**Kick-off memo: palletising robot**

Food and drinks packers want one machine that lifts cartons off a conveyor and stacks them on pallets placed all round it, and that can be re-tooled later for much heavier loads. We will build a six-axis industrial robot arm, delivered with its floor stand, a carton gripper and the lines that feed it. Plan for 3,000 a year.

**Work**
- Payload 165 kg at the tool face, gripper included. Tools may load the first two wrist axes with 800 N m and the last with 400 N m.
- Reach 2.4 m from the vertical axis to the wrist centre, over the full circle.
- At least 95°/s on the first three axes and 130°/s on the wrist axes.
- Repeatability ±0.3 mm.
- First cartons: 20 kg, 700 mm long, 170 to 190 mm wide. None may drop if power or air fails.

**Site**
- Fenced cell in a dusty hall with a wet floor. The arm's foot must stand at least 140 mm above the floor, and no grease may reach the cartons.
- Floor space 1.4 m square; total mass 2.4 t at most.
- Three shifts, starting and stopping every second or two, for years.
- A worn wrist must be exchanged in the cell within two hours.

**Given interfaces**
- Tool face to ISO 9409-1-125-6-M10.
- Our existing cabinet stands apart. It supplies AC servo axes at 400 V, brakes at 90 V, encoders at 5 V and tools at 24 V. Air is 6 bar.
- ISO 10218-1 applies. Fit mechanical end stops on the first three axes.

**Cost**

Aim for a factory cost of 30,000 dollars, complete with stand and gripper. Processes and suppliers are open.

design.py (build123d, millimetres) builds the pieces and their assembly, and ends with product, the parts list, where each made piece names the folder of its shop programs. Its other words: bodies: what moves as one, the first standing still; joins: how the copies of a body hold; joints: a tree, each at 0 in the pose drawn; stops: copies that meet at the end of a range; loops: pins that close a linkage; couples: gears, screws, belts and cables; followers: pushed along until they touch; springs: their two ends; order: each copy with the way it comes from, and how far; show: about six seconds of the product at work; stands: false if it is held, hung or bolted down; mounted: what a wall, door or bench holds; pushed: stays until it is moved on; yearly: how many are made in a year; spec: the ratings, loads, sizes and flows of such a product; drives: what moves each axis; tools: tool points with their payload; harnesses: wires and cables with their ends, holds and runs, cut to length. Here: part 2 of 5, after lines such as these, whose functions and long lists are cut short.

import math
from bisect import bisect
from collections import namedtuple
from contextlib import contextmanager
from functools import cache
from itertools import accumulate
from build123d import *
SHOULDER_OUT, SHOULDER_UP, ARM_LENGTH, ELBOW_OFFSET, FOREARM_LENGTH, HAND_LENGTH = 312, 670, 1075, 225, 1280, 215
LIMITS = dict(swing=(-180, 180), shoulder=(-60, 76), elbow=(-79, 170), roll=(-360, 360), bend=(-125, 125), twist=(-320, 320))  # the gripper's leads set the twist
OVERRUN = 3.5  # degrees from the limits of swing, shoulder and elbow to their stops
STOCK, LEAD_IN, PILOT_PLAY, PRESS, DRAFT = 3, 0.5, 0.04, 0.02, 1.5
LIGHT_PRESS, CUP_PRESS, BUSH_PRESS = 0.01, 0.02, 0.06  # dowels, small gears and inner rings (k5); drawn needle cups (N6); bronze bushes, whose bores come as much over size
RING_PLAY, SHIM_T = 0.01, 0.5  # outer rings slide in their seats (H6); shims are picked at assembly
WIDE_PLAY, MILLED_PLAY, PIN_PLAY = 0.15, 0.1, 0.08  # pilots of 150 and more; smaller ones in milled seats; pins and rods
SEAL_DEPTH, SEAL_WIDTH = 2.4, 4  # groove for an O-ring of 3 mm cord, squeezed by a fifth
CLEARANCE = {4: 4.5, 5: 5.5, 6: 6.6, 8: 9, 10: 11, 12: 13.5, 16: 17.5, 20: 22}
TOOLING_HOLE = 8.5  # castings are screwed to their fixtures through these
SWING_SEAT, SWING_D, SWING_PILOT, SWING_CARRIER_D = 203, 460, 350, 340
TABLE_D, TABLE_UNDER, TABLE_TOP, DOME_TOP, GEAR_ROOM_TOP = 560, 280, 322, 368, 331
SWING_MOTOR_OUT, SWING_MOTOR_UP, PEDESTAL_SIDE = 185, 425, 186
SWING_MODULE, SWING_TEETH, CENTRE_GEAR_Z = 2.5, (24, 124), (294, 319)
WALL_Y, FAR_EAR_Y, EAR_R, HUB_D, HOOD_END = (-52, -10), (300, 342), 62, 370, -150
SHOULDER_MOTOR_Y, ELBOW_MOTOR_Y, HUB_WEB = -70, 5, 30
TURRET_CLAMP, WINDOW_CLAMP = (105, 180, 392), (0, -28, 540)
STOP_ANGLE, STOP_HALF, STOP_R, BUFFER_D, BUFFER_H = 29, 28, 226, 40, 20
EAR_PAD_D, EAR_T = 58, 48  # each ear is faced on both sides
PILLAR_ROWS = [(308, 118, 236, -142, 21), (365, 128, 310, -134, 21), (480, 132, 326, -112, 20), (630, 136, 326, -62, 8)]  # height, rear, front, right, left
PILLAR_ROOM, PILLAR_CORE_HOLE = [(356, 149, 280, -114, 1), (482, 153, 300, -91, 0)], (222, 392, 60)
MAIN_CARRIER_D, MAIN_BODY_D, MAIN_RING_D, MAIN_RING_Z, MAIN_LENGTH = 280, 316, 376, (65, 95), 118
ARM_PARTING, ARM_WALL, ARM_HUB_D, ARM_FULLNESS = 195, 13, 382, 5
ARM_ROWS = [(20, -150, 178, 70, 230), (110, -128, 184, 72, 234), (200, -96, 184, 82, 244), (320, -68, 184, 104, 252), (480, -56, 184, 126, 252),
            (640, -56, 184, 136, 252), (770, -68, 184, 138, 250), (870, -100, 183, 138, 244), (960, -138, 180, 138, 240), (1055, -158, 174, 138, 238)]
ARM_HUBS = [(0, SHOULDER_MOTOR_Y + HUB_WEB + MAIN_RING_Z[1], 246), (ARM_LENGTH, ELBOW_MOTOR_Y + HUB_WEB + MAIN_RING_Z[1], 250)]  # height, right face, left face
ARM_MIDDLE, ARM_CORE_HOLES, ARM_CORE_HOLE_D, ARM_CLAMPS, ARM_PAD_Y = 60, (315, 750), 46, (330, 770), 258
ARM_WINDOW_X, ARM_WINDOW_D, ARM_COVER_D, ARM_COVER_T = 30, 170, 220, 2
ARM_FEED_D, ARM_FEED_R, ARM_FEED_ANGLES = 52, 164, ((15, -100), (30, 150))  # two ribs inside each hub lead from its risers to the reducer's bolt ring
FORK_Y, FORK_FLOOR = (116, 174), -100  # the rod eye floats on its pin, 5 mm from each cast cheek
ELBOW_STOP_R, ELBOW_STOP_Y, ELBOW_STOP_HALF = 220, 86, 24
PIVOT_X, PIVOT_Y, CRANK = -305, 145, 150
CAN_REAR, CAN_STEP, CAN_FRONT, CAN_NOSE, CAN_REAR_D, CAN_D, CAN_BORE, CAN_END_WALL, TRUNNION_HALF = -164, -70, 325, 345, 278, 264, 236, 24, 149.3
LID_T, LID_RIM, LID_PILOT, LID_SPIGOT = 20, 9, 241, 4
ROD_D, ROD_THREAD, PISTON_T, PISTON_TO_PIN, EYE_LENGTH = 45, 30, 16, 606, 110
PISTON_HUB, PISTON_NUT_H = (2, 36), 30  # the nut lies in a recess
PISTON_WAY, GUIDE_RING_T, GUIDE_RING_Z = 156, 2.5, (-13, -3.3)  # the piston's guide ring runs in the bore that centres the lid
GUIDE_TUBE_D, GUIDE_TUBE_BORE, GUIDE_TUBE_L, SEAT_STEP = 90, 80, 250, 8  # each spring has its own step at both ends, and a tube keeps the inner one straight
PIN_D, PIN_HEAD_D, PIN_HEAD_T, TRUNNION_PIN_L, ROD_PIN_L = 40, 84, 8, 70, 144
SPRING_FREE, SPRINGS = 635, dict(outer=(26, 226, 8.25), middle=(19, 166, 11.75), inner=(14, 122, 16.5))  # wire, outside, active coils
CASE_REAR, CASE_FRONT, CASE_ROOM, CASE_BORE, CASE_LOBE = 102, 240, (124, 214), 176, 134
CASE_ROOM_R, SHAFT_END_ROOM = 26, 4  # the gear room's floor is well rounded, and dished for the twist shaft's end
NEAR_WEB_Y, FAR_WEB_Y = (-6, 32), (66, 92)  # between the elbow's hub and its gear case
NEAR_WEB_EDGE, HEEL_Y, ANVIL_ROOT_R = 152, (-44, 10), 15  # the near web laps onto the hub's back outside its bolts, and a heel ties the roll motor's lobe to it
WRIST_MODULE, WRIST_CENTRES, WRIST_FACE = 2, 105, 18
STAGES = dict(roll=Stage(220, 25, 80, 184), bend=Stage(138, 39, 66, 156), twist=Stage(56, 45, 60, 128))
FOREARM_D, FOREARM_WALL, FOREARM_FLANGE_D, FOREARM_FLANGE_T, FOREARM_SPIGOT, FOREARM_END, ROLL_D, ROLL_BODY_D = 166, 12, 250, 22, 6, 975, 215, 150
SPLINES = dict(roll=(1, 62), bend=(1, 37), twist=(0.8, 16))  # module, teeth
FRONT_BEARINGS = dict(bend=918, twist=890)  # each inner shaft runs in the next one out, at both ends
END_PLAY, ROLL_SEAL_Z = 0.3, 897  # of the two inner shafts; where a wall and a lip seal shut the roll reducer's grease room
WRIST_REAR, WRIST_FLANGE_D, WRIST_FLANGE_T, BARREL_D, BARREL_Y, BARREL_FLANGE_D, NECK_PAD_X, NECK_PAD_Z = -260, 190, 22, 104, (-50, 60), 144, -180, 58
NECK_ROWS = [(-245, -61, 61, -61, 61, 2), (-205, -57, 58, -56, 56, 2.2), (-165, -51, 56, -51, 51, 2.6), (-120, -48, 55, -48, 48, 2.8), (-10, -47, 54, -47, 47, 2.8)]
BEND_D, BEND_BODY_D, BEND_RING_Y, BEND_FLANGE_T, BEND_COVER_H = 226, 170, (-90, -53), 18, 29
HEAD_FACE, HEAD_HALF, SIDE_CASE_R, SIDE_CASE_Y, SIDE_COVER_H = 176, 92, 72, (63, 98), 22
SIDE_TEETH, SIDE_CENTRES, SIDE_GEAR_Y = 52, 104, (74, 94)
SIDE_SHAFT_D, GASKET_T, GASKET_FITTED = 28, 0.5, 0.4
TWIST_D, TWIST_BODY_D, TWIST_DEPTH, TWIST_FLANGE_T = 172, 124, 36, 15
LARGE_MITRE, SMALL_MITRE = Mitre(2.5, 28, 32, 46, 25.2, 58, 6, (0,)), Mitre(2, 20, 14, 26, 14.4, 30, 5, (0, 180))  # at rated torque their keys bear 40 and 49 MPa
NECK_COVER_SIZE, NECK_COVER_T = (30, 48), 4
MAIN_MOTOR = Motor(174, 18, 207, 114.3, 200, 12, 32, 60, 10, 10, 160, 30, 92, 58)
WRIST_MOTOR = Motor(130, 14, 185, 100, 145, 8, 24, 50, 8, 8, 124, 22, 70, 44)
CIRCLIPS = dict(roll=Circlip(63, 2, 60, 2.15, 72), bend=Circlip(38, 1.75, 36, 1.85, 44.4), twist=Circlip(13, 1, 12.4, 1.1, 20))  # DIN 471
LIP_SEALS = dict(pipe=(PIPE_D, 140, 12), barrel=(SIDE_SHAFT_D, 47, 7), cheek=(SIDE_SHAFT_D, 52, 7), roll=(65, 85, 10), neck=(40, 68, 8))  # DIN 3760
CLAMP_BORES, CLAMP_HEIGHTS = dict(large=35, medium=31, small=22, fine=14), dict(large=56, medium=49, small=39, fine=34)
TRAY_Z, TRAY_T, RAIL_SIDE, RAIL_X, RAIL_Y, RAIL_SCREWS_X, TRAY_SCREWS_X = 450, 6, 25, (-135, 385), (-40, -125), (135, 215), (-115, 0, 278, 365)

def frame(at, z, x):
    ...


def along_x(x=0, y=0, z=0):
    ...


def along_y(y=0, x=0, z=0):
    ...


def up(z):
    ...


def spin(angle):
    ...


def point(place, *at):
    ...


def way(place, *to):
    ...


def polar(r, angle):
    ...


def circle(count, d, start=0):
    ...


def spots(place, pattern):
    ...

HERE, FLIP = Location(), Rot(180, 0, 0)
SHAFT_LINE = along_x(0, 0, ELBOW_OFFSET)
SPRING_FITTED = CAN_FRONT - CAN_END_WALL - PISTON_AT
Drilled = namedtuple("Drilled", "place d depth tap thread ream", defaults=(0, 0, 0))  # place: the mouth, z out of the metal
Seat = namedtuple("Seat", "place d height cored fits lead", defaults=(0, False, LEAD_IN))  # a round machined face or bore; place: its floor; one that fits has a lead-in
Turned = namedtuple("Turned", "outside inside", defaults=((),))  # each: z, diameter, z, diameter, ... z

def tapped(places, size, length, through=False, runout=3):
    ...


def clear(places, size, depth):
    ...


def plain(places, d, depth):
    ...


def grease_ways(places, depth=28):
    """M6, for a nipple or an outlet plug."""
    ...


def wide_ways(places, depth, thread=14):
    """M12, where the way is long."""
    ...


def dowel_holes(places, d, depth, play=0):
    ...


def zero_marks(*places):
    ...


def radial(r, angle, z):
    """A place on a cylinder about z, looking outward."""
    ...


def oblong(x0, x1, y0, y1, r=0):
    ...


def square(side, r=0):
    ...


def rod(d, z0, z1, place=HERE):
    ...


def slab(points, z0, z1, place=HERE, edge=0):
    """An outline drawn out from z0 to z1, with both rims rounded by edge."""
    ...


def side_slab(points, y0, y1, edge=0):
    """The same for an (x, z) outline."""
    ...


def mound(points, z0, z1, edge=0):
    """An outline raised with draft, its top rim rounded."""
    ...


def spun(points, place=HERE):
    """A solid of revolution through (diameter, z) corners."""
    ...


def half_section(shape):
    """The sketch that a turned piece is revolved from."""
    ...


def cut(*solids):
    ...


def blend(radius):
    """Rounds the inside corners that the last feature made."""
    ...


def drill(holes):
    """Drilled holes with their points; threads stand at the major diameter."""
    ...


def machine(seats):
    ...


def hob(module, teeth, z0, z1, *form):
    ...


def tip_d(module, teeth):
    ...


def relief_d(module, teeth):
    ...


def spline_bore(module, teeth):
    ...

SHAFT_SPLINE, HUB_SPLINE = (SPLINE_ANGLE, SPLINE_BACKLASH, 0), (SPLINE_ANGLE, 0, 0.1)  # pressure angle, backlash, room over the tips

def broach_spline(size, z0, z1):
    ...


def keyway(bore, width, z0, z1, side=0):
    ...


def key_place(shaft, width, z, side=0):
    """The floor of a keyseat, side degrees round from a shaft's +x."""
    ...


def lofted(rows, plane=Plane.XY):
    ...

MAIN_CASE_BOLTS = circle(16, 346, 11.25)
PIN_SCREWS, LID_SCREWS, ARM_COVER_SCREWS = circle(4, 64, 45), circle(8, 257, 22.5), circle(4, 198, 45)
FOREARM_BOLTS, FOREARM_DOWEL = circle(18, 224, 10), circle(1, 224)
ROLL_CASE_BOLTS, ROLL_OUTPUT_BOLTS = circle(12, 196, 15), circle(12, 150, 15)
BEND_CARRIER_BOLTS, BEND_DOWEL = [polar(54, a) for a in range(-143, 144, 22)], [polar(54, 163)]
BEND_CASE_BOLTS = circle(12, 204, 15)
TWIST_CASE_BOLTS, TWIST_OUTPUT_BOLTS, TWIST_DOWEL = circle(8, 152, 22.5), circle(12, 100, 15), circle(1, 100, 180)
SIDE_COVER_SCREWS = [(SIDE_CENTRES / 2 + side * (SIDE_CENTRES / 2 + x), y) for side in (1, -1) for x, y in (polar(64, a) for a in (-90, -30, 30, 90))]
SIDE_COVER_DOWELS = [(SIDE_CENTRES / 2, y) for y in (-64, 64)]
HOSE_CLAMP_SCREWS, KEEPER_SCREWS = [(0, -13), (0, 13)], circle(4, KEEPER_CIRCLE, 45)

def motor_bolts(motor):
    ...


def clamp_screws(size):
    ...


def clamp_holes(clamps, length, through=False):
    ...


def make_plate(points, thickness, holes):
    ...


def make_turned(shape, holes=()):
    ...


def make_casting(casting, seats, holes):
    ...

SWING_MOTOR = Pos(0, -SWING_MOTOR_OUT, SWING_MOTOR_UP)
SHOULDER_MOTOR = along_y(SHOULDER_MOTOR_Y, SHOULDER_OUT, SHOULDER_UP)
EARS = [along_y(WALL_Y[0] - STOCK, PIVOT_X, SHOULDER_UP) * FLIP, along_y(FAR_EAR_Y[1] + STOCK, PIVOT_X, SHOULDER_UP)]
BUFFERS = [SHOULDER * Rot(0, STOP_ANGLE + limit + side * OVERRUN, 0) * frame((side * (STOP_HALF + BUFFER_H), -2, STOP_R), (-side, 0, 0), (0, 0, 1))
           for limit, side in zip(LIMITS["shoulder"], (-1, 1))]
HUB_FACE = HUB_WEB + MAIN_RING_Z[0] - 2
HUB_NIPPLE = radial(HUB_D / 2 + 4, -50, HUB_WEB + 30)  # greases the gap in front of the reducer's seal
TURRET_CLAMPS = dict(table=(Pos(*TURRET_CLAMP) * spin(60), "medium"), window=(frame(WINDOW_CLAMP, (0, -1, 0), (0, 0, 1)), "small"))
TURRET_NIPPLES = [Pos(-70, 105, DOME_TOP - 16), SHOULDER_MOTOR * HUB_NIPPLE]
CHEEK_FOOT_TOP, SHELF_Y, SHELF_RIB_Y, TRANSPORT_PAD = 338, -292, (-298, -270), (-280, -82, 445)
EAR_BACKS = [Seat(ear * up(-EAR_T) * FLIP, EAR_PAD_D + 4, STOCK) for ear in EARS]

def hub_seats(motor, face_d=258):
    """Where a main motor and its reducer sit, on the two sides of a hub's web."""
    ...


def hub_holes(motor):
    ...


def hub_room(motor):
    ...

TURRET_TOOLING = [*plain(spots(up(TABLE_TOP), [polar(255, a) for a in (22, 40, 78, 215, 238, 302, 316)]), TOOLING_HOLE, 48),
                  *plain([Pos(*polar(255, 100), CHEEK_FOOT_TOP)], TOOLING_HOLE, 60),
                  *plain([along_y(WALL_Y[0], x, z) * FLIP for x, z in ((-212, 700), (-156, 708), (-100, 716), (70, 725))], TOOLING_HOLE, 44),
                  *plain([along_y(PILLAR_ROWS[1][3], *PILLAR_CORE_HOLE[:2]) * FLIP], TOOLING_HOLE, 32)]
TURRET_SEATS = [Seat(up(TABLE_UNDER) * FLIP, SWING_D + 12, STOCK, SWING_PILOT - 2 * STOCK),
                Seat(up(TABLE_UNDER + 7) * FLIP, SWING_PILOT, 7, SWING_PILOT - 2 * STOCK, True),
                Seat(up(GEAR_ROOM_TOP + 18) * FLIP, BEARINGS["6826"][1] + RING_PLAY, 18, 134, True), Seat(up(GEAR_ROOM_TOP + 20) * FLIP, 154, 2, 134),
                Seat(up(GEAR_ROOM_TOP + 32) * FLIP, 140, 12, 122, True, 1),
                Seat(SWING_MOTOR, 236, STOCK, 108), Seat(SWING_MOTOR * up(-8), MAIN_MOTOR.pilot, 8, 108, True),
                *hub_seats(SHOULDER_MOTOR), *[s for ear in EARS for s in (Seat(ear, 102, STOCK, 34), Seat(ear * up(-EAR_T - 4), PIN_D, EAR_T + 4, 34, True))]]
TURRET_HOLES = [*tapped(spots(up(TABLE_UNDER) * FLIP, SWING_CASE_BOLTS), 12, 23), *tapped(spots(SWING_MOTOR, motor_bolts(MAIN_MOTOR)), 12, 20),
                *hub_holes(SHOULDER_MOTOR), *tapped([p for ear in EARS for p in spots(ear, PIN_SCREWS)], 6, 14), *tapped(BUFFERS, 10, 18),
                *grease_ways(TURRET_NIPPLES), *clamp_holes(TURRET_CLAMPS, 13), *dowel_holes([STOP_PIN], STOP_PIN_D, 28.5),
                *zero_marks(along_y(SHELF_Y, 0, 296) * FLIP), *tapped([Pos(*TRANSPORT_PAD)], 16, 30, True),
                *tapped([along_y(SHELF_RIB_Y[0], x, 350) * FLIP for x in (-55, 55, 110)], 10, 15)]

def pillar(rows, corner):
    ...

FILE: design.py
@cache
def turret_casting():
    under, r = TABLE_UNDER + STOCK, TABLE_D / 2
    ear_top, ear_rear = SHOULDER_UP + EAR_R, PIVOT_X - EAR_R
    near_wall = [(-250, 300, 12), (-322, 400, 30), (-322, 540, 60), (ear_rear, 620, 60), (ear_rear, ear_top, 58), (-200, 738, 200), (40, 762, 400),
                 (250, 806, 20), (440, 600, 20), (330, 482, 30), (312, 351, 40), (236, 300, 12)]
    far_wall = [(-243, 290, 12), (-322, 400, 30), (-322, 540, 60), (ear_rear, 620, 60), (ear_rear, ear_top, 58), (-250, ear_top, 54), (-165, 450, 80), (10, 356, 14), (10, 290, 12)]
    cradle = [(-242, 306, 14), (-314, 404, 14), (-314, 455, 12), (-286, 455, 12), (-286, 412, 14), (-226, 334, 14), (-165, 334, 10), (-165, 306, 10)]
    breast = [(232, 296, 9), (318, 349, 40), (337, 482, 30), (500, 528, 9), (492, 552, 9), (314, 512, 20), (294, 364, 30), (215, 318, 9)]
    with BuildPart() as turret:
        # table, with the dome over the centre gear and a squared shelf on the motor's side
        add(spun([(0, TABLE_UNDER - STOCK), (SWING_D + 4, TABLE_UNDER - STOCK), (SWING_D + 6, under), (TABLE_D, under, 6), (TABLE_D - 4, TABLE_TOP, 12),
                  (410, TABLE_TOP, 20), (360, DOME_TOP - 16, 20), (210, DOME_TOP - 16, 8), (190, DOME_TOP, 6), (0, DOME_TOP)]))
        add(slab([(-262, -70, 20), (-200, SHELF_Y, 30), (196, SHELF_Y, 30), (215, -150, 20)], under + 2, TABLE_TOP, edge=8))
        add(slab(square(PEDESTAL_SIDE, 36), 300, SWING_MOTOR_UP + STOCK, Pos(0, -SWING_MOTOR_OUT)))
        blend(8)
        add(side_slab([(-95, 300, 9), (-75, 385, 20), (110, 385, 40), (196, 335, 12), (190, 300, 9)], *SHELF_RIB_Y, 8))
        blend(3)
        # the two cheeks of the balancer, and the cradle between them
        add(side_slab(near_wall, *WALL_Y, 10))
        blend(8)
        cut(side_slab(oblong(-195, 139, DOME_TOP + 1, 685, 55), WALL_Y[0] - 1, WALL_Y[1] + 1))
        add(side_slab(oblong(-32, 32, WINDOW_CLAMP[2] - 22, 720, 14), WINDOW_CLAMP[1], WALL_Y[1] + 2, 4))
        blend(8)
        add(side_slab(far_wall, *FAR_EAR_Y, 10))
        add(side_slab(cradle, WALL_Y[0] + 12, FAR_EAR_Y[1] - 12))
        add(slab([(-215, 150, 12), (-215, 325, 12), (-12, 325, 12), (10, 225, 12), (-110, 150, 12)], 303, CHEEK_FOOT_TOP, edge=9))
        add(slab(oblong(-55, 55, -30, 52, 34), -30, 0, Pos(*TRANSPORT_PAD), 8))
        blend(8)
        add([spun([(0, -20), (108, -20), (96, STOCK), (0, STOCK)], ear) for ear in EARS])
        blend(8)
        add([spun([(0, -EAR_T - STOCK), (EAR_PAD_D - 1, -EAR_T - STOCK), (EAR_PAD_D + 1, -40), (0, -40)], ear) for ear in EARS])
        # shoulder hub, its hood round the motor, and the hollow pillar and breast rib under it
        hood = HOOD_END - SHOULDER_MOTOR_Y
        add(spun([(0, HUB_FACE + STOCK), (HUB_D, HUB_FACE + STOCK), (HUB_D, 22, 34), (304, -4, 22), (292, hood, 5), (0, hood)], SHOULDER_MOTOR))
        blend(8)
        add(side_slab(breast, -128, 18, 7))
        add(pillar(PILLAR_ROWS, 26))
        add([slab(oblong(-62, 26, -44, 22, 12) if way(b, 0, 1, 0).Y > 0 else oblong(-62, 26, -22, 44, 12), -42, 0, b, 4) for b in BUFFERS])
        add(rod(26, -14, 0, TURRET_NIPPLES[1]))
        blend(3)
        add(slab(oblong(-20, 20, -38, 38, 14), 310 - TURRET_CLAMP[2], 0, TURRET_CLAMPS["table"][0]))
        blend(12)
        cut(spun([(0, hood - 1), (276, hood - 1), (268, -STOCK, 4), (0, -STOCK)], SHOULDER_MOTOR))
        cut(slab(oblong(-160, 160, -160, 160), 0, 90, SHOULDER_MOTOR * spin(150) * Pos(110, 0, -50) * Rot(0, -32, 0) * FLIP) & rod(330, hood - 2, -20, SHOULDER_MOTOR))
        cut(hub_room(SHOULDER_MOTOR))
        # gear room, cable way and pinion well
        cut(spun([(0, 270), (SWING_PILOT - 2 * STOCK, 270), (SWING_PILOT - 2 * STOCK, 290), (330, GEAR_ROOM_TOP, 6), (134, GEAR_ROOM_TOP),
                  (134, GEAR_ROOM_TOP + 20), (122, GEAR_ROOM_TOP + 26), (122, 380), (0, 380)]))
        cut(spun([(0, 5), (108, 5), (108, -20), (156, -36, 8), (156, -108, 8), (80, -108, 4), (78, -135, 4), (0, -135)], SWING_MOTOR))
        cut(*[rod(34, -EAR_T - 5, 5, ear) for ear in EARS])
        cut(pillar(PILLAR_ROOM, 14), rod(PILLAR_CORE_HOLE[2], -10, 30, along_y(0, *PILLAR_CORE_HOLE[:2])))
    return turret.part


def make_turret():
    return make_casting(turret_casting(), TURRET_SEATS + EAR_BACKS, TURRET_TOOLING + TURRET_HOLES)


CENTRE_GEAR = Turned((CENTRE_GEAR_Z[0] - 4, 150 - PILOT_PLAY, CENTRE_GEAR_Z[0], tip_d(SWING_MODULE, SWING_TEETH[1]), CENTRE_GEAR_Z[1], 140,
                      GEAR_ROOM_TOP, 130 + LIGHT_PRESS, GEAR_ROOM_TOP + 18), (CENTRE_GEAR_Z[0] - 4, 120, GEAR_ROOM_TOP + 18))
CENTRE_GEAR_BOLTS = circle(6, 196)
CENTRE_GEAR_HOLES = clear(spots(up(CENTRE_GEAR_Z[1]), CENTRE_GEAR_BOLTS), 8, 26)


def make_centre_gear():
    with BuildPart() as gear:
        revolve(half_section(CENTRE_GEAR), Axis.Z)
        drill(CENTRE_GEAR_HOLES)
        hob(SWING_MODULE, SWING_TEETH[1], *CENTRE_GEAR_Z)
    return gear.part


# Keyed gears: blank, module, teeth, where the teeth lie, bore, key. Pinions count from their motor's flange.
Keyed = namedtuple("Keyed", "shape module teeth face bore key")


def pinion(motor, module, teeth, z0, z1):
    """Its hub reaches past the end of the motor's shaft, so that the draw screw pulls it onto the shoulder."""
    hub, end = motor.shaft + 16, max(z1, motor.reach + 2)
    return Keyed(Turned((6, hub, z0, tip_d(module, teeth), z1, *(hub, end) * (end > z1)), (6, motor.shaft, end)), module, teeth, (z0, z1), motor.shaft, motor.key)


PINIONS = {"swing": pinion(MAIN_MOTOR, SWING_MODULE, SWING_TEETH[0], SWING_MOTOR_UP - CENTRE_GEAR_Z[1] - 1, SWING_MOTOR_UP - CENTRE_GEAR_Z[0]),
           **{name: pinion(WRIST_MOTOR, WRIST_MODULE, s.pinion, s.start - CASE_REAR - 1, s.start - CASE_REAR + WRIST_FACE) for name, s in STAGES.items()}}
SWING_PINION_SINK = 15  # the draw screw's head lies inside this pinion
PINIONS["swing"] = PINIONS["swing"]._replace(shape=Turned(PINIONS["swing"].shape.outside, (6, MAIN_MOTOR.shaft, PINIONS["swing"].face[1] - SWING_PINION_SINK, 41, PINIONS["swing"].face[1])))
SIDE_GEAR = Keyed(Turned((SIDE_GEAR_Y[0], tip_d(WRIST_MODULE, SIDE_TEETH), SIDE_GEAR_Y[1], 41, 100, 35 + LIGHT_PRESS, 110), (SIDE_GEAR_Y[0], 22, 110)), WRIST_MODULE, SIDE_TEETH, SIDE_GEAR_Y, 22, 6)


def make_keyed_gear(size):
    with BuildPart() as gear:
        revolve(half_section(size.shape), Axis.Z)
        keyway(size.bore, size.key, size.shape.outside[0], size.shape.outside[-1])
        hob(size.module, size.teeth, *size.face)
    return gear.part


def make_swing_pinion():
    return make_keyed_gear(PINIONS["swing"])


def make_roll_pinion():
    return make_keyed_gear(PINIONS["roll"])


def make_bend_pinion():
    return make_keyed_gear(PINIONS["bend"])


def make_twist_pinion():
    return make_keyed_gear(PINIONS["twist"])


def make_side_gear():
    return make_keyed_gear(SIDE_GEAR)


# ================================================================ lower arm
ARM_PLANE = Plane((0, 0, 0), x_dir=(0, 0, 1), z_dir=(0, 1, 0))
ARM_FACES = [along_y(right, 0, z) * FLIP for z, right, _ in ARM_HUBS]
ARM_WINDOWS = [along_y(left + STOCK, ARM_WINDOW_X, z) for z, _, left in ARM_HUBS]
ARM_PADS = [frame((ARM_MIDDLE, ARM_PAD_Y, z), (0, 1, 0), (0, 0, 1)) for z in ARM_CLAMPS]
ROD_PIN = along_y(ARM_HUBS[0][2] - STOCK, -CRANK)
ELBOW_STOP = frame((0, ELBOW_STOP_Y, ARM_LENGTH - ELBOW_STOP_R), (0, -1, 0), (1, 0, 0))
ELBOW_BUFFERS = [ELBOW_STOP * Pos(side * ELBOW_STOP_HALF, 0) * Rot(0, side * (90 - DRAFT), 0) for side in (1, -1)]


def on_arm_hub(hub, angle, depth):
    """A place on a hub's drafted rim, depth behind its face."""
    z, right, _ = ARM_HUBS[hub]
    return along_y(right, 0, z) * radial(ARM_HUB_D / 2 - math.tan(math.radians(DRAFT)) * (ARM_PARTING - right - depth), angle, depth) * Rot(0, -DRAFT, 0)


ARM_NIPPLES = [on_arm_hub(0, 45, 25), on_arm_hub(1, -90, 25)]  # they feed the far end of each reducer
ARM_FEEDS = [along_y(left, x, z + rise) for (z, _, left), angles in zip(ARM_HUBS, ARM_FEED_ANGLES) for x, rise in (polar(ARM_FEED_R, a) for a in angles)]
ARM_TOOLING = plain([p for face in ARM_FACES for p in spots(face * Pos(ARM_WINDOW_X, 0, -25), circle(3, 120))], TOOLING_HOLE, 17)
ARM_PLUGS = [hole.place for hole in ARM_TOOLING]  # these holes pass the floors of the grease rooms, so they are tapped and plugged
ROD_PIN_DRILLED = Drilled(ROD_PIN * up(2 * STOCK), PIN_D - 1, ROD_PIN_L + 2 * STOCK + 2)
ARM_SEATS = [*[s for face in ARM_FACES for s in (Seat(face, ARM_HUB_D + 2, STOCK, MAIN_BODY_D - 8), Seat(face * up(-24), MAIN_BODY_D, 24, MAIN_BODY_D - 24, True))],
             *[Seat(window, ARM_COVER_D + 12, STOCK, ARM_WINDOW_D - 4) for window in ARM_WINDOWS],
             *[Seat(pad, 90, STOCK) for pad in ARM_PADS], Seat(ROD_PIN, 102, 2 * STOCK)]
ROD_PIN_BORE = Seat(ROD_PIN * up(-ROD_PIN_L - 1), PIN_D, ROD_PIN_L + 1, PIN_D - 1, True)
ARM_HOLES = [*tapped([p for face in ARM_FACES for p in spots(face, MAIN_CASE_BOLTS)], 12, 21), *tapped(spots(ROD_PIN, PIN_SCREWS), 6, 14),
             *tapped([p for window in ARM_WINDOWS for p in spots(window, ARM_COVER_SCREWS)], 6, 12),
             *tapped([p for pad in ARM_PADS for p in spots(pad, clamp_screws("medium"))], 6, 13), *tapped(ELBOW_BUFFERS, 10, 17, runout=2),
             *grease_ways(ARM_NIPPLES, 48), *wide_ways(ARM_PLUGS, ARM_TOOLING[0].depth, 13), *zero_marks(on_arm_hub(0, 0, 6), on_arm_hub(1, 180, 6))]


def arm_beam(wall=0):
    return lofted([(z, rear + wall, front - wall, right + wall, left - wall, ARM_FULLNESS, ARM_PARTING) for z, rear, front, right, left in ARM_ROWS], ARM_PLANE)


def parted_boss(d, y0, y1, place, edge):
    """A round boss with draft both ways from the arm's parting."""
    lean = 2 * math.tan(math.radians(DRAFT))
    return spun([(0, y0), (d - lean * (ARM_PARTING - y0), y0), (d, ARM_PARTING), (d - lean * (y1 - ARM_PARTING), y1, edge), (0, y1)], place)


@cache
def arm_skin():
    with BuildPart() as skin:
        add(arm_beam())
        for (z, right, left), window, face in zip(ARM_HUBS, ARM_WINDOWS, ARM_FACES):
            add(parted_boss(ARM_HUB_D, right - STOCK, left, along_y(0, 0, z), 22))
            add(spun([(0, -12), (ARM_COVER_D + 12, -12), (ARM_COVER_D + 4, STOCK), (0, STOCK)], window))
            blend(8)
        add(parted_boss(98, 84, ARM_HUBS[0][2] + 2, along_y(0, -CRANK), 3))
        blend(8)
        for face in ARM_FACES:
            cut(spun([(0, 4), (MAIN_BODY_D - 6, 4), (MAIN_BODY_D - 9, -25, 4), (0, -25)], face))
        add([pad * mound(oblong(-24, 24, -38, 38, 16), -14, STOCK) for pad in ARM_PADS])
        blend(8)
        add(Rot(0, STOP_ANGLE, 0) * Location(Plane.XZ) * mound(oblong(-STOP_HALF - 3, STOP_HALF + 3, STOP_R - 27, STOP_R + 38, 12), -115, 16, 5))
        blend(16)
        root = ELBOW_STOP_HALF + 60 * math.tan(math.radians(DRAFT))
        add(ELBOW_STOP * mound(oblong(-root, root, -26, 23, 5), -60, 21, 3))
        blend(4)
    return skin.part


@cache
def arm_room():
    with BuildPart() as room:
        add(arm_beam(ARM_WALL))
        for z, right, left in ARM_HUBS:
            cut(rod(ARM_HUB_D, right, right + 40, along_y(0, 0, z)))
            add(spun([(0, right + 40), (ARM_HUB_D - 34, right + 40, 12), (ARM_HUB_D - 34, left - 15, 14), (0, left - 15)], along_y(0, 0, z)))
        cut(side_slab(oblong(-260, FORK_FLOOR + ARM_WALL, -260, 260), 0, 300))
        cut(*[rod(ARM_FEED_D, -point(feed).Y, 0, feed) for feed in ARM_FEEDS])
        add([spun([(0, -30), (ARM_WINDOW_D + 2, -30), (ARM_WINDOW_D - 4, 60), (0, 60)], window) for window in ARM_WINDOWS])
        add([spun([(0, 50), (ARM_CORE_HOLE_D - 4, 50), (ARM_CORE_HOLE_D + 4, 180), (0, 180)], along_y(0, ARM_MIDDLE, z)) for z in ARM_CORE_HOLES])
    return room.part


def arm_fork():
    """The slot in which the balancer's rod eye swings."""
    return side_slab(oblong(-260, FORK_FLOOR, -230, 230), *FORK_Y)


def make_lower_arm():
    with BuildPart() as arm:
        add(arm_skin())
        cut(arm_room())
        cut(arm_fork())
        machine([*ARM_SEATS, ROD_PIN_BORE])
        drill([*ARM_TOOLING, ROD_PIN_DRILLED, *ARM_HOLES])
    return arm.part


def make_arm_cover():
    with BuildPart() as cover:
        with BuildSketch():
            Circle(ARM_COVER_D / 2)
            with Locations(ARM_COVER_SCREWS):
                Circle(CLEARANCE[6] / 2, mode=Mode.SUBTRACT)
        extrude(amount=ARM_COVER_T)
    return cover.part


# ================================================================ balancer
TRUNNIONS = [along_x(TRUNNION_HALF), along_x(-TRUNNION_HALF) * FLIP]
CAN_TURNED = [Seat(up(CAN_REAR) * FLIP, CAN_REAR_D + 2, STOCK), Seat(up(CAN_REAR + PISTON_WAY) * FLIP, LID_PILOT, PISTON_WAY, CAN_BORE, True, 1),
              Seat(up(CAN_NOSE), 110, STOCK), Seat(up(CAN_NOSE - 41), 55, 41, 49, True)]
CAN_SEATS = [s for t in TRUNNIONS for s in (Seat(t, 96, STOCK), Seat(t * up(-21), 48, 21, 0, True))]
CAN_HOLES = tapped(spots(up(CAN_REAR) * FLIP, LID_SCREWS), 8, 16)


def can_skin(stock=STOCK):
    with BuildPart() as skin:
        add(spun([(0, CAN_REAR - stock), (CAN_REAR_D, CAN_REAR - stock), (CAN_REAR_D, CAN_STEP, 40), (CAN_D, CAN_STEP + 30, 40),
                  (CAN_D, CAN_FRONT - 3, 22), (100, CAN_FRONT + 8, 8), (92, CAN_NOSE), (92, CAN_NOSE + stock), (0, CAN_NOSE + stock)], spin(90)))
        add([spun([(0, -40), (112, -40), (88, STOCK), (0, STOCK)], t) for t in TRUNNIONS])
        blend(12)
    return skin.part


def can_room(reach=10):
    """Relieved beyond the piston's way; its floor steps forward round each spring."""
    floor, way_end, relief = CAN_FRONT - CAN_END_WALL, CAN_REAR + PISTON_WAY, LID_PILOT + 2
    steps = [p for k, (_, outside, _) in enumerate(SPRINGS.values()) for p in ((outside + 4, floor + (k - 1) * SEAT_STEP), (outside + 3, floor + k * SEAT_STEP, 1.5))]
    return spun([(0, CAN_REAR - reach), (CAN_BORE, CAN_REAR - reach), (CAN_BORE, way_end - 6), (relief, way_end + 1), (relief, floor - 3 * SEAT_STEP), *steps,
                 (80, steps[-1][1], 3), (76, CAN_NOSE - 40), (49, CAN_NOSE - 40), (49, CAN_NOSE + reach), (0, CAN_NOSE + reach)])


def make_balancer_can():
    return make_casting(can_skin() - can_room(), CAN_TURNED + CAN_SEATS, CAN_HOLES)


LID_SEATS = [Seat(p, 15, LID_T - LID_RIM) for p in spots(up(LID_RIM), LID_SCREWS)]
LID_HOLES = clear(spots(up(LID_RIM), LID_SCREWS), 8, LID_RIM + 1)
ROD_END = PISTON_TO_PIN - EYE_LENGTH
ROD_START = PISTON_HUB[0] - PISTON_NUT_H - 2
BALANCER_ROD = Turned((ROD_START, ROD_THREAD, PISTON_HUB[0] + 1, 27, PISTON_HUB[0] + 6, 32 - PILOT_PLAY, PISTON_HUB[1], ROD_D - PIN_PLAY, ROD_END, 27, ROD_END + 5, ROD_THREAD, ROD_END + 45))
ROD_THREADS = [(ROD_START, PISTON_HUB[0] + 1), (ROD_END + 45, ROD_END + 5)]  # M30 x 2
PISTON_STEPS = [v for k, (wire, outside, _) in enumerate(list(SPRINGS.values())[:2], 1) for v in (outside - 2 * wire - 1, k * SEAT_STEP)]
PISTON = Turned((-PISTON_T, LID_PILOT - 3, GUIDE_RING_Z[0], LID_PILOT - 2 * GUIDE_RING_T, GUIDE_RING_Z[1], LID_PILOT - 2, 0, *PISTON_STEPS, GUIDE_TUBE_BORE + 1.08, PISTON_HUB[1]),
                (-PISTON_T, 68, PISTON_HUB[0], 32, PISTON_HUB[1]))
PISTON_VENTS = plain(spots(up(PISTON_HUB[1]), circle(8, 60)), 6, PISTON_HUB[1] - PISTON_HUB[0])  # air passes between the can's two rooms
GUIDE_TUBE = Turned((0, GUIDE_TUBE_D, GUIDE_TUBE_L), (0, GUIDE_TUBE_BORE + 1, 22, GUIDE_TUBE_BORE, GUIDE_TUBE_L))
TRUNNION_PIN, CRANK_PIN = (Turned((-length, PIN_D - PIN_PLAY, 0, PIN_HEAD_D, PIN_HEAD_T)) for length in (TRUNNION_PIN_L, ROD_PIN_L))

def pin_holes(bearing_at):
    """Four screws, and a grease way from the head to both sides of the bearing."""
    return [*clear(spots(up(PIN_HEAD_T), PIN_SCREWS), 6, PIN_HEAD_T), *wide_ways([up(PIN_HEAD_T)], PIN_HEAD_T + bearing_at + 3), *plain([radial(PIN_D / 2, 90, -bearing_at)], 4, PIN_D)]


TRUNNION_PIN_HOLES, CRANK_PIN_HOLES = pin_holes((EAR_T + TRUNNION_PIN_L) / 2), pin_holes(ROD_PIN.position.Y - PIVOT_Y)


def lid_form(stock=0):
    """The dished lid; with stock, as cast."""
    pilot, lip = LID_PILOT - 0.1 + 2 * stock, -LID_SPIGOT - stock
    return spun([(0, LID_T - 9), (CAN_BORE - 20, LID_T - 9, 6), (CAN_BORE - 16, lip), (pilot, lip), (pilot + 0.2 * stock, -stock),
                 (CAN_REAR_D + 0.1 * stock, -stock), (CAN_REAR_D - 2, LID_T, 17), (0, LID_T)])


def make_balancer_lid():
    return make_casting(lid_form(), LID_SEATS, LID_HOLES)


def make_balancer_rod():
    return make_turned(BALANCER_ROD)


def make_piston():
    return make_turned(PISTON, PISTON_VENTS)


def make_guide_tube():
    return make_turned(GUIDE_TUBE)


def make_trunnion_pin():
    return make_turned(TRUNNION_PIN, TRUNNION_PIN_HOLES)


def make_crank_pin():
    return make_turned(CRANK_PIN, CRANK_PIN_HOLES)


def make_ring(bore, outside, width):
    with BuildPart() as ring:
        with BuildSketch():
            Circle(outside / 2)
            Circle(bore / 2, mode=Mode.SUBTRACT)
        extrude(amount=width)
    return ring.part


def make_spring(name):
    wire, outside, _ = SPRINGS[name]
    return make_ring(outside - 2 * wire, outside, SPRING_FITTED)


def make_outer_spring():
    return make_spring("outer")


def make_middle_spring():
    return make_spring("middle")


def make_inner_spring():
    return make_spring("inner")


# ================================================================ elbow housing
ELBOW_MOTOR = along_y(ELBOW_MOTOR_Y)
WRIST_MOTORS = {name: SHAFT_LINE * Pos(*polar(WRIST_CENTRES, s.angle), CASE_REAR) for name, s in STAGES.items()}
CASE_FACE = SHAFT_LINE * up(CASE_FRONT)
BRACKET_SCREWS = [(82, 128), (106, 104)]
CASE_TOP = WRIST_MOTORS["twist"].position.Z + CASE_LOBE / 2
ELBOW_CLAMPS = dict(case=(Pos(178, 58, CASE_TOP + 6) * spin(-135), "medium"), side=(frame((146, -152, 160), (0, -1, 0), (0, 0, -1)), "small"))
RAIL_SEATS = [Pos(x, y, TRAY_Z - RAIL_SIDE) for y in RAIL_Y for x in RAIL_SCREWS_X]
JUNCTION = frame((195, -146, 5), (0, -1, 0), (0, 0, 1))
JUNCTION_SCREWS = [(-22, 0), (22, 0)]
ELBOW_NIPPLES = [ELBOW_MOTOR * spin(180) * up(-10) * HUB_NIPPLE, along_y(WRIST_MOTORS["bend"].position.Y - CASE_LOBE / 2, 170, WRIST_MOTORS["bend"].position.Z) * FLIP]
CASE_OUTLET = along_y(WRIST_MOTORS["roll"].position.Y - CASE_LOBE / 2, 188, WRIST_MOTORS["roll"].position.Z) * FLIP
ELBOW_LUGS = [along_y(62, *polar(HUB_D / 2 + 14, a)) for a in (160, 255)]
ELBOW_TOOLING = plain(ELBOW_LUGS, TOOLING_HOLE, 28) + plain([along_y(FAR_WEB_Y[1], 78, 192)], TOOLING_HOLE, FAR_WEB_Y[1] - NEAR_WEB_Y[0] + 2)
ELBOW_ANVILS = [Rot(0, limit + side * OVERRUN, 0) * up(-ARM_LENGTH) * buffer * up(BUFFER_H) for limit, side, buffer in zip(LIMITS["elbow"], (-1, 1), ELBOW_BUFFERS)]
CASE_PADS = [motor * up(CASE_FRONT - CASE_REAR) for motor in WRIST_MOTORS.values()]
ELBOW_SEATS = [*hub_seats(ELBOW_MOTOR, 232), *[Seat(p, 102, STOCK) for p in spots(ELBOW_MOTOR * FLIP, circle(4, 184))],
               Seat(CASE_FACE, 276, STOCK, CASE_BORE - 2 * STOCK), Seat(CASE_FACE * up(-SEAL_DEPTH), CASE_BORE + 2 * SEAL_WIDTH, SEAL_DEPTH, CASE_BORE - 2 * STOCK, True),
               Seat(CASE_FACE * up(-8), CASE_BORE, 8 - SEAL_DEPTH, CASE_BORE - 2 * STOCK, True),
               *[Seat(m * up(6) * FLIP, WRIST_MOTOR.pilot, 6, 96, True) for m in WRIST_MOTORS.values()]]
ELBOW_HOLES = [*hub_holes(ELBOW_MOTOR * spin(180)), *tapped(spots(CASE_FACE, FOREARM_BOLTS), 10, 23.5, runout=2), *tapped(spots(CASE_FACE, BRACKET_SCREWS), 8, 14),
               *dowel_holes(spots(CASE_FACE, FOREARM_DOWEL), 10, 14),
               *tapped([p for m in WRIST_MOTORS.values() for p in spots(m * FLIP, motor_bolts(WRIST_MOTOR))], 8, 13, runout=2), *tapped(RAIL_SEATS, 8, 21),
               *clamp_holes(ELBOW_CLAMPS, 13), *tapped(spots(JUNCTION, JUNCTION_SCREWS), 6, 14),
               *grease_ways([*ELBOW_NIPPLES, CASE_OUTLET])]


@cache
def elbow_casting():
    length, front, edge, floor = CASE_FRONT - CASE_REAR, CASE_FRONT - 2, NEAR_WEB_EDGE, CASE_ROOM[0]
    with BuildPart() as housing:
        add(spun([(0, -STOCK), (292, -STOCK, 16), (316, 6, 16), (HUB_D, 10, 26), (HUB_D, HUB_FACE + STOCK), (0, HUB_FACE + STOCK)], ELBOW_MOTOR))
        add([rod(40, -18, 0, lug) for lug in ELBOW_LUGS])
        # gear case: a drum with a lobe and a pad for each wrist motor
        add(spun([(0, CASE_REAR + STOCK), (210, CASE_REAR + STOCK, 10), (214, 190, 20), (FOREARM_FLANGE_D + 2, 208, 8), (FOREARM_FLANGE_D + 2, CASE_FRONT + STOCK), (0, CASE_FRONT + STOCK)], SHAFT_LINE))
        blend(16)
        # the near web runs from the hub to the case, and sweeps up its rear wall
        add(side_slab([(edge, -75, 10), (edge, 56, 60), (56, edge, 60), (18, edge, 10), (18, 196, 10), (78, 202, 50), (118, 268, 8),
                       (front, 200, 12), (front, 60, 60), (180, -75, 10)], *NEAR_WEB_Y, 6))
        blend(10)
        for motor in WRIST_MOTORS.values():
            add(slab(square(CASE_LOBE, 28), STOCK, length + STOCK, motor))
            add(slab(square(WRIST_MOTOR.side, 26), -STOCK, STOCK, motor))
        # the far web, which backs both stops, and the heel and the knee under the case
        add(side_slab([(34, 160, 12), (26, 237, 12), (190, 237, 12), (front - 1, 150, 12), (front - 1, 26, 12), (150, 18, 12)], *FAR_WEB_Y, 9))
        blend(8)
        add(side_slab([(CASE_REAR + 4, 130, 6), (CASE_REAR + 4, 108, 12), (edge, 62, 12), (180, 62, 6), (180, 130, 6)], *HEEL_Y, 5))
        add(slab([(52, 120, 9), (-140, 120, 9), (-140, -30, 30), (52, -70, 9)], 168, 186, along_x(), 7))
        add(side_slab([(160, -42, 16), (front - 2, -42, 30), (front - 2, 110, 9), (160, 110, 9)], -143, -125, 6))
        add(slab(oblong(-38, 38, -30, 30, 14), -16, 0, JUNCTION))
        add([slab(oblong(CASE_REAR + 14, front - 4, y - 14, y + 14, 10), 345, TRAY_Z - RAIL_SIDE) for y in RAIL_Y])
        blend(5)
        add([slab(oblong(-17, 17, -CLAMP_BORES[size] / 2 - 17, CLAMP_BORES[size] / 2 + 17, 8), -12, 0, place) for place, size in ELBOW_CLAMPS.values()])
        blend(3)
        add(rod(26, -14, 0, ELBOW_NIPPLES[0]))
        blend(3)
        for side, anvil in zip((1, -1), ELBOW_ANVILS):  # each stop's lug, and its root on the hub
            across = sorted((-40 * side, 11 * side))
            add(slab(oblong(*across, -14, 52, 6), 0, 30, anvil, 3))
            add(slab([(BUFFER_D / 2, 5), (BUFFER_D / 2, 0), (39.5, 0, ANVIL_ROOT_R), (36, -30), (46, -30), (46, 5)], *across, anvil * along_x()))
        cut(hub_room(ELBOW_MOTOR), rod(MAIN_RING_D + 14, HUB_FACE + STOCK, 160, ELBOW_MOTOR))
        cut(spun([(0, floor - SHAFT_END_ROOM), (24, floor - SHAFT_END_ROOM, 4), (40, floor, 8), (CASE_BORE - 2 * STOCK, floor, CASE_ROOM_R),
                  (CASE_BORE - 2 * STOCK, CASE_FRONT + 5), (0, CASE_FRONT + 5)], SHAFT_LINE))
        for name, motor in WRIST_MOTORS.items():
            deep, wide = STAGES[name].start - CASE_REAR + WRIST_FACE + 5, tip_d(WRIST_MODULE, STAGES[name].pinion) + 10
            end = [(104, deep - 25), (wide, deep, 3), (24, deep), (20, deep + 9, 3), (0, deep + 9)] if deep > 90 else [(104, 90, 12), (0, 90)]
            cut(spun([(0, -5), (96, -5), (96, 18), (104, 26, 12), *end], motor))
    return housing.part


def make_elbow_housing():
    with BuildPart() as housing:
        add(elbow_casting())
        cut(*[slab(square(CASE_LOBE), -STOCK, 0, motor) for motor in WRIST_MOTORS.values()])
        cut(*[slab(square(CASE_LOBE + 4), 0, STOCK, pad) for pad in CASE_PADS])
        machine(ELBOW_SEATS)
        drill(ELBOW_TOOLING + ELBOW_HOLES)
    return housing.part


# ================================================================ forearm and its three shafts
FOREARM_START, FLANGE_FRONT = CASE_FRONT - FOREARM_SPIGOT, CASE_FRONT + FOREARM_FLANGE_T
FOREARM_NIPPLE = frame((0, 98, 915), (0, 1, 0), (0, 0, 1))
FOREARM_PADS = [frame((0, FOREARM_D / 2 + 5, z), (0, 1, 0), (0, 0, 1)) for z in (560, 730)]  # for the user's equipment
FOREARM_HOLES = [*clear(spots(up(CASE_FRONT) * FLIP, FOREARM_BOLTS), 10, FOREARM_FLANGE_T), *tapped(spots(up(FOREARM_END), ROLL_CASE_BOLTS), 8, 16),
                 *dowel_holes(spots(up(CASE_FRONT) * FLIP, FOREARM_DOWEL), 10, 14, 0.03), *grease_ways([FOREARM_NIPPLE], 30), *zero_marks(radial((ROLL_D - 3) / 2, 90, FOREARM_END - 7)),
                 *tapped(spots(up(FOREARM_START) * FLIP, KEEPER_SCREWS), 6, 11),
                 *tapped([p for pad in FOREARM_PADS for p in spots(pad, [(0, -20), (0, 20)])], 8, 10)]
FOREARM_TURNED = [Seat(up(FOREARM_START) * FLIP, CASE_BORE + 8, STOCK), Seat(up(FOREARM_START + 18) * FLIP, 100 + RING_PLAY, 18, 90, True),
                  Seat(up(FOREARM_END), ROLL_D, STOCK), Seat(up(FOREARM_END - 47), ROLL_BODY_D, 47, ROLL_BODY_D - 2 * STOCK, True),
                  Seat(up(ROLL_SEAL_Z), *LIP_SEALS["roll"][1:], 78, True, 1)]
FOREARM_COLLAR_D = 202  # the flange is faced down to this, under the washers


def forearm_form(stock=0):
    """The flared tube with its pads; with stock, as cast."""
    pilot, bore, start, end = CASE_BORE - WIDE_PLAY + 2 * stock, FOREARM_D - 2 * FOREARM_WALL, FOREARM_START - stock, FOREARM_END + stock
    seal = FOREARM_TURNED[-1]
    outside = [(pilot, start), (pilot, CASE_FRONT - stock), (FOREARM_FLANGE_D, CASE_FRONT - stock), (FOREARM_FLANGE_D, FLANGE_FRONT + stock), (FOREARM_COLLAR_D, FLANGE_FRONT + stock),
               (FOREARM_COLLAR_D, FLANGE_FRONT + 8, 20), (FOREARM_D + 6, 330, 150), (FOREARM_D, 560, 2000), (FOREARM_D - 4, 876, 4), (184, 880, 4), (190, 900, 30), (192, 938, 5),
               (ROLL_D - 3, 946, 5), (ROLL_D - 3, end)]
    inside = [(90, start), (90, FLANGE_FRONT - 2), (168, FLANGE_FRONT, 8), (bore + 4, 330, 150), (bore - 4, ROLL_SEAL_Z - 6, 6), (seal.cored, ROLL_SEAL_Z - 4),
              (seal.cored, ROLL_SEAL_Z + seal.height), (ROLL_BODY_D - 2 * STOCK, ROLL_SEAL_Z + seal.height, 4), (ROLL_BODY_D - 2 * STOCK, end)]
    with BuildPart() as form:
        add(spun(outside + inside[::-1]))
        add([pad * mound(oblong(-16, 16, -33, 33, 10), -14, 0, 2) for pad in FOREARM_PADS])
        blend(4)
        add(spun([(0, -10), (26, -10), (22, 0), (0, 0)], FOREARM_NIPPLE))
        blend(4)
    return form.part


def make_forearm():
    return make_casting(forearm_form(), FOREARM_TURNED, FOREARM_HOLES)


def splined_rear(name, start, end, shoulder):
    """A shaft's rear end: a land and groove to DIN 471, the spline and the hob's run-out."""
    tip, gear = tip_d(*SPLINES[name]), STAGES[name].start
    groove, width = CIRCLIPS[name].groove, CIRCLIPS[name].width
    return start, CIRCLIPS[name].size, gear - width, groove, gear, tip, end, relief_d(*SPLINES[name]), shoulder


def splined_front(name, shoulder, start, end):
    return shoulder, relief_d(*SPLINES[name]), start, tip_d(*SPLINES[name]), end


Shaft = namedtuple("Shaft", "shape spline splined keys holes", defaults=((), ()))
MITRE_DRAW_HOLE = tapped([up(SMALL_MITRE.toe) * FLIP], 4, 10)
SMALL_KEYS, LARGE_KEYS = ([(size.bore, size.key, z, side) for side in size.sides] for size, z in ((SMALL_MITRE, 22.7), (LARGE_MITRE, 45)))
SMALL_END, LARGE_END = (SMALL_MITRE.toe, SMALL_MITRE.bore + PRESS, SMALL_MITRE.back + SHIM_T), (32, LARGE_MITRE.bore + PRESS, LARGE_MITRE.back + SHIM_T)
NECK_BEARINGS = (72, 236)
THRUST_BEARING = (14.1, 27, 4)  # AXK 1427 between two AS washers: it passes the twist stub's mitre thrust to the bend stub's nose
STUB_NOSE = SMALL_END[-1] + THRUST_BEARING[2] + 0.1
SHAFTS = dict(
    roll=Shaft(Turned((*splined_rear("roll", 178, 218, FOREARM_START), 65 + LIGHT_PRESS, 252, 70, ROLL_SEAL_Z - 3, LIP_SEALS["roll"][0], *splined_front("roll", 910, 925, 960)),
                      (178, 52 + RING_PLAY, 200, 50, FRONT_BEARINGS["bend"] - END_PLAY, 52 + RING_PLAY, FRONT_BEARINGS["bend"] + 7, 53, 960)), SPLINES["roll"], [(178, 218), (925, 960)]),
    bend=Shaft(Turned((*splined_rear("bend", 150, 180, 193), 40 + LIGHT_PRESS, 200, 43, 204, 45, FRONT_BEARINGS["bend"] - 4, 43, FRONT_BEARINGS["bend"], 40 + LIGHT_PRESS,
                       *splined_front("bend", 933, 950, 975)),
                      (150, 28 + RING_PLAY, 172, 25, FRONT_BEARINGS["twist"] - END_PLAY, 28 + RING_PLAY, FRONT_BEARINGS["twist"] + 7, 29, 975)), SPLINES["bend"], [(150, 180), (950, 975)]),
    twist=Shaft(Turned((*splined_rear("twist", 123, 153, 165), 15 + LIGHT_PRESS, 172, 19, 176, 22, FRONT_BEARINGS["twist"] - 4, 19, FRONT_BEARINGS["twist"], 15 + LIGHT_PRESS,
                        *splined_front("twist", 904, 920, 936))), SPLINES["twist"], [(123, 153), (920, 936)]))
BEND_STUB = Shaft(Turned((STUB_NOSE, *LARGE_END[1:], 39, NECK_BEARINGS[0], 40 + LIGHT_PRESS, 90, 48, NECK_BEARINGS[1], 40 + LIGHT_PRESS, *splined_front("bend", 267, 280, 304)),
                         (STUB_NOSE, 20 - CUP_PRESS, STUB_NOSE + 12, 17, 290, 21 - CUP_PRESS, 304)), SPLINES["bend"], [(280, 304)], LARGE_KEYS)
TWIST_STUB = Shaft(Turned((*SMALL_END, SMALL_MITRE.bore, STUB_NOSE + 12.2, 16, 288, 15, *splined_front("twist", 315, 327, 343))), SPLINES["twist"], [(327, 343)], SMALL_KEYS, MITRE_DRAW_HOLE)
SIDE_SHAFT = Shaft(Turned((*SMALL_END, 20 + LIGHT_PRESS, 47, SIDE_SHAFT_D, SIDE_GEAR_Y[0], 22 - PRESS, 108)), None, [], [*SMALL_KEYS, (22, 6, 88, 0)], MITRE_DRAW_HOLE)
WHEEL_HUBS = dict(roll=(76, FOREARM_START), bend=(44, 193), twist=(19, 165))  # diameter, end
WHEELS = {name: Turned((s.start, tip_d(WRIST_MODULE, s.wheel), s.start + WRIST_FACE, *WHEEL_HUBS[name]), (s.start, spline_bore(*SPLINES[name]), WHEEL_HUBS[name][1])) for name, s in STAGES.items()}
SLEEVES = {name: Turned((z0, d, z1), (z0, spline_bore(*SPLINES[name]), z1)) for name, (z0, d, z1) in dict(bend=(933, 48, 1012.5), twist=(904, 21, 964.5)).items()}


def make_shaft(size):
    with BuildPart() as shaft:
        revolve(half_section(size.shape), Axis.Z)
        for span in size.splined:
            hob(*size.spline, *span, *SHAFT_SPLINE)
        for d, width, z, side in size.keys:
            cut(key_place(d, width, z, side) * make_key(width))
        if size.holes:
            drill(size.holes)
    return shaft.part


def make_splined_hub(shape, name, toothed):
    with BuildPart() as hub:
        revolve(half_section(shape), Axis.Z)
        broach_spline(SPLINES[name], shape.outside[0], shape.outside[-1])
        if toothed:
            hob(WRIST_MODULE, STAGES[name].wheel, STAGES[name].start, STAGES[name].start + WRIST_FACE)
    return hub.part


def make_roll_shaft():
    return make_shaft(SHAFTS["roll"])


def make_bend_shaft():
    return make_shaft(SHAFTS["bend"])


def make_twist_shaft():
    return make_shaft(SHAFTS["twist"])


def make_bend_stub():
    return make_shaft(BEND_STUB)


def make_twist_stub():
    return make_shaft(TWIST_STUB)


def make_side_shaft():
    return make_shaft(SIDE_SHAFT)


def make_roll_gear():
    return make_splined_hub(WHEELS["roll"], "roll", True)


def make_bend_gear():
    return make_splined_hub(WHEELS["bend"], "bend", True)


def make_twist_gear():
    return make_splined_hub(WHEELS["twist"], "twist", True)


def make_bend_sleeve():
    return make_splined_hub(SLEEVES["bend"], "bend", False)


def make_twist_sleeve():
    return make_splined_hub(SLEEVES["twist"], "twist", False)


# ================================================================ wrist
WRIST_FACE_PLACE, BEND_SEAT, BARREL_END = along_x(WRIST_REAR) * FLIP, along_y(BARREL_Y[0]) * FLIP, along_y(BARREL_Y[1])
NECK_PADS = [Pos(NECK_PAD_X, 0, NECK_PAD_Z), Pos(NECK_PAD_X, 0, -NECK_PAD_Z) * FLIP]
NECK_SCREWS, NECK_OUTLET = [(-6, -15), (-6, 15)], NECK_PADS[0] * Pos(13, 0)
NECK_BORE = Seat(along_x(-NECK_BEARINGS[0]) * FLIP, 80 + RING_PLAY, -NECK_BEARINGS[0] - WRIST_REAR, 76, True)
WRIST_SEATS = [Seat(WRIST_FACE_PLACE, WRIST_FLANGE_D + 6, STOCK, 76), Seat(BEND_SEAT, BARREL_FLANGE_D + 4, STOCK, 76), Seat(BEND_SEAT * up(-5), 82, 5, 76, True),
               Seat(BARREL_END, BARREL_D + 4, STOCK, 40), Seat(along_y(14), 44, 46, 40), Seat(along_y(33), 47 + RING_PLAY, 27, 44, True, 1)]
WRIST_HOLES = [*clear(spots(WRIST_FACE_PLACE, ROLL_OUTPUT_BOLTS), 10, WRIST_FLANGE_T), *tapped(spots(BEND_SEAT, BEND_CARRIER_BOLTS), 10, 15.5, runout=2),
               *tapped([p for pad in NECK_PADS for p in spots(pad, NECK_SCREWS)], 8, 10), *grease_ways([NECK_OUTLET], 20), *dowel_holes(spots(BEND_SEAT, BEND_DOWEL), 6, 9)]
WRIST_MARKS = zero_marks(Pos(WRIST_REAR + 7, 0, WRIST_FLANGE_D / 2), Pos(0, BARREL_Y[1] - 6, BARREL_D / 2))


@cache
def wrist_casting():
    right, left = BARREL_Y
    with BuildPart() as body:
        add(lofted([(*row, 0) for row in NECK_ROWS]))
        add(spun([(0, -STOCK), (WRIST_FLANGE_D, -STOCK), (WRIST_FLANGE_D, WRIST_FLANGE_T, 5), (130, WRIST_FLANGE_T), (104, WRIST_FLANGE_T + 14), (0, WRIST_FLANGE_T + 14)], along_x(WRIST_REAR) * spin(45)))
        blend(12)
        add(spun([(0, right - STOCK), (BARREL_FLANGE_D, right - STOCK), (BARREL_FLANGE_D, right + 24, 5), (BARREL_D, right + 26, 6), (BARREL_D, left + STOCK), (0, left + STOCK)], along_y()))
        blend(3)
        add([pad * mound(oblong(-26, 26, -28, 28, 8), -16, 0, 2) for pad in NECK_PADS])
        blend(8)
        cut(spun([(0, WRIST_REAR - 5), (76, WRIST_REAR - 5), (76, -24), (47, -24), (47, -2), (0, -2)], along_x() * spin(45)))
        cut(spun([(0, right - 5), (76, right - 5), (76, -18), (40, -18), (40, left + 5), (0, left + 5)], along_y()))
    return body.part


def make_wrist_body():
    return make_casting(wrist_casting(), [*WRIST_SEATS, NECK_BORE], WRIST_HOLES + WRIST_MARKS)


def make_neck_cover():
    (x, _), (length, width) = NECK_SCREWS[0], NECK_COVER_SIZE
    return make_plate(oblong(x - length / 2, x + length / 2, -width / 2, width / 2, 4), NECK_COVER_T, clear(spots(up(NECK_COVER_T), NECK_SCREWS), 8, NECK_COVER_T))


BEND_RING, SIDE_FACE, TWIST_SEAT = along_y(BEND_RING_Y[0]) * FLIP, along_y(SIDE_CASE_Y[1]), along_x(HEAD_FACE)
HEAD_SEATS = [Seat(BEND_RING, BEND_D + 6, STOCK, BEND_BODY_D - 2 * STOCK), Seat(along_y(BEND_RING_Y[1] + 0.5) * FLIP, BEND_BODY_D, 37.5, BEND_BODY_D - 2 * STOCK, True),
              *[Seat(SIDE_FACE * Pos(x, 0), 2 * SIDE_CASE_R + 40, STOCK, 108) for x in (0, SIDE_CENTRES)],
              Seat(along_y(SIDE_CASE_Y[0] - 1), LIP_SEALS["cheek"][1], 9, 46, True), Seat(along_y(20, SIDE_CENTRES), 44, 51, 38), Seat(along_y(33, SIDE_CENTRES), 47 + RING_PLAY, 38, 44, True),
              Seat(TWIST_SEAT, 246, STOCK, TWIST_BODY_D - 2 * STOCK), Seat(TWIST_SEAT * up(-TWIST_DEPTH - 1), TWIST_BODY_D, TWIST_DEPTH + 1, TWIST_BODY_D - 2 * STOCK, True)]
HEAD_HOLES = [*tapped(spots(BEND_RING, BEND_CASE_BOLTS), 8, 17), *tapped(spots(SIDE_FACE, SIDE_COVER_SCREWS), 6, 12), *tapped(spots(TWIST_SEAT, TWIST_CASE_BOLTS), 8, 15),
              *dowel_holes(spots(SIDE_FACE, SIDE_COVER_DOWELS), 6, 11)]
HEAD_NIPPLE = along_y(BEND_RING_Y[0] + 2, 130) * FLIP  # feeds the last mitre pair and the twist reducer
HEAD_JIG_HOLES = grease_ways([HEAD_NIPPLE], 56) + zero_marks(Pos(0, SIDE_CASE_Y[0] + 6, SIDE_CASE_R), Pos(HEAD_FACE - 7, 0, HEAD_HALF))


def side_case_outline(r):
    return oblong(-r, SIDE_CENTRES + r, -r, r, r - 0.5)


@cache
def head_casting():
    half, face = HEAD_HALF, HEAD_FACE + STOCK
    with BuildPart() as head:
        # the wedge between the cheeks leaves the neck room to bend
        add(slab(oblong(BEND_RING_Y[0] + 2, half, -half, half, 34), 60, face, along_x()))
        add(side_slab([(71, -9, 6), (71, 9, 6), (134, half + 4, 20), (face + 5, half + 4), (face + 5, -half - 4), (134, -half - 4, 20)], -100, 100), mode=Mode.INTERSECT)
        add(spun([(0, BEND_RING_Y[0] - STOCK), (BEND_D, BEND_RING_Y[0] - STOCK), (BEND_D, -72, 3), (BEND_D - 8, -70), (BEND_D - 10, BEND_RING_Y[1], 6), (0, BEND_RING_Y[1])], along_y() * spin(180)))
        blend(3)
        add(side_slab(side_case_outline(SIDE_CASE_R), SIDE_CASE_Y[0], SIDE_CASE_Y[1] + STOCK))
        blend(5)
        cut(rod(BEND_BODY_D - 2 * STOCK, -100, BEND_RING_Y[1] + 0.5, along_y()), rod(BARREL_FLANGE_D + 8, -60, -20, along_y()))
        cut(side_slab(side_case_outline(SIDE_CASE_R - 15), SIDE_CASE_Y[0] + 8, 110), rod(46, 50, 80, along_y()), rod(38, 0, 80, along_y(0, SIDE_CENTRES)))
        floor = HEAD_FACE - TWIST_DEPTH - 1
        cut(spun([(0, 80), (36, 80), (58, 96), (72, floor), (TWIST_BODY_D - 2 * STOCK, floor), (TWIST_BODY_D - 2 * STOCK, face + 1), (0, face + 1)], along_x()))
        cut(rod(47, 0, 24, along_y(0, SIDE_CENTRES)))
    return head.part


def make_wrist_head():
    return make_casting(head_casting(), HEAD_SEATS, HEAD_HOLES + HEAD_JIG_HOLES)


BEND_COVER_RIM = 12
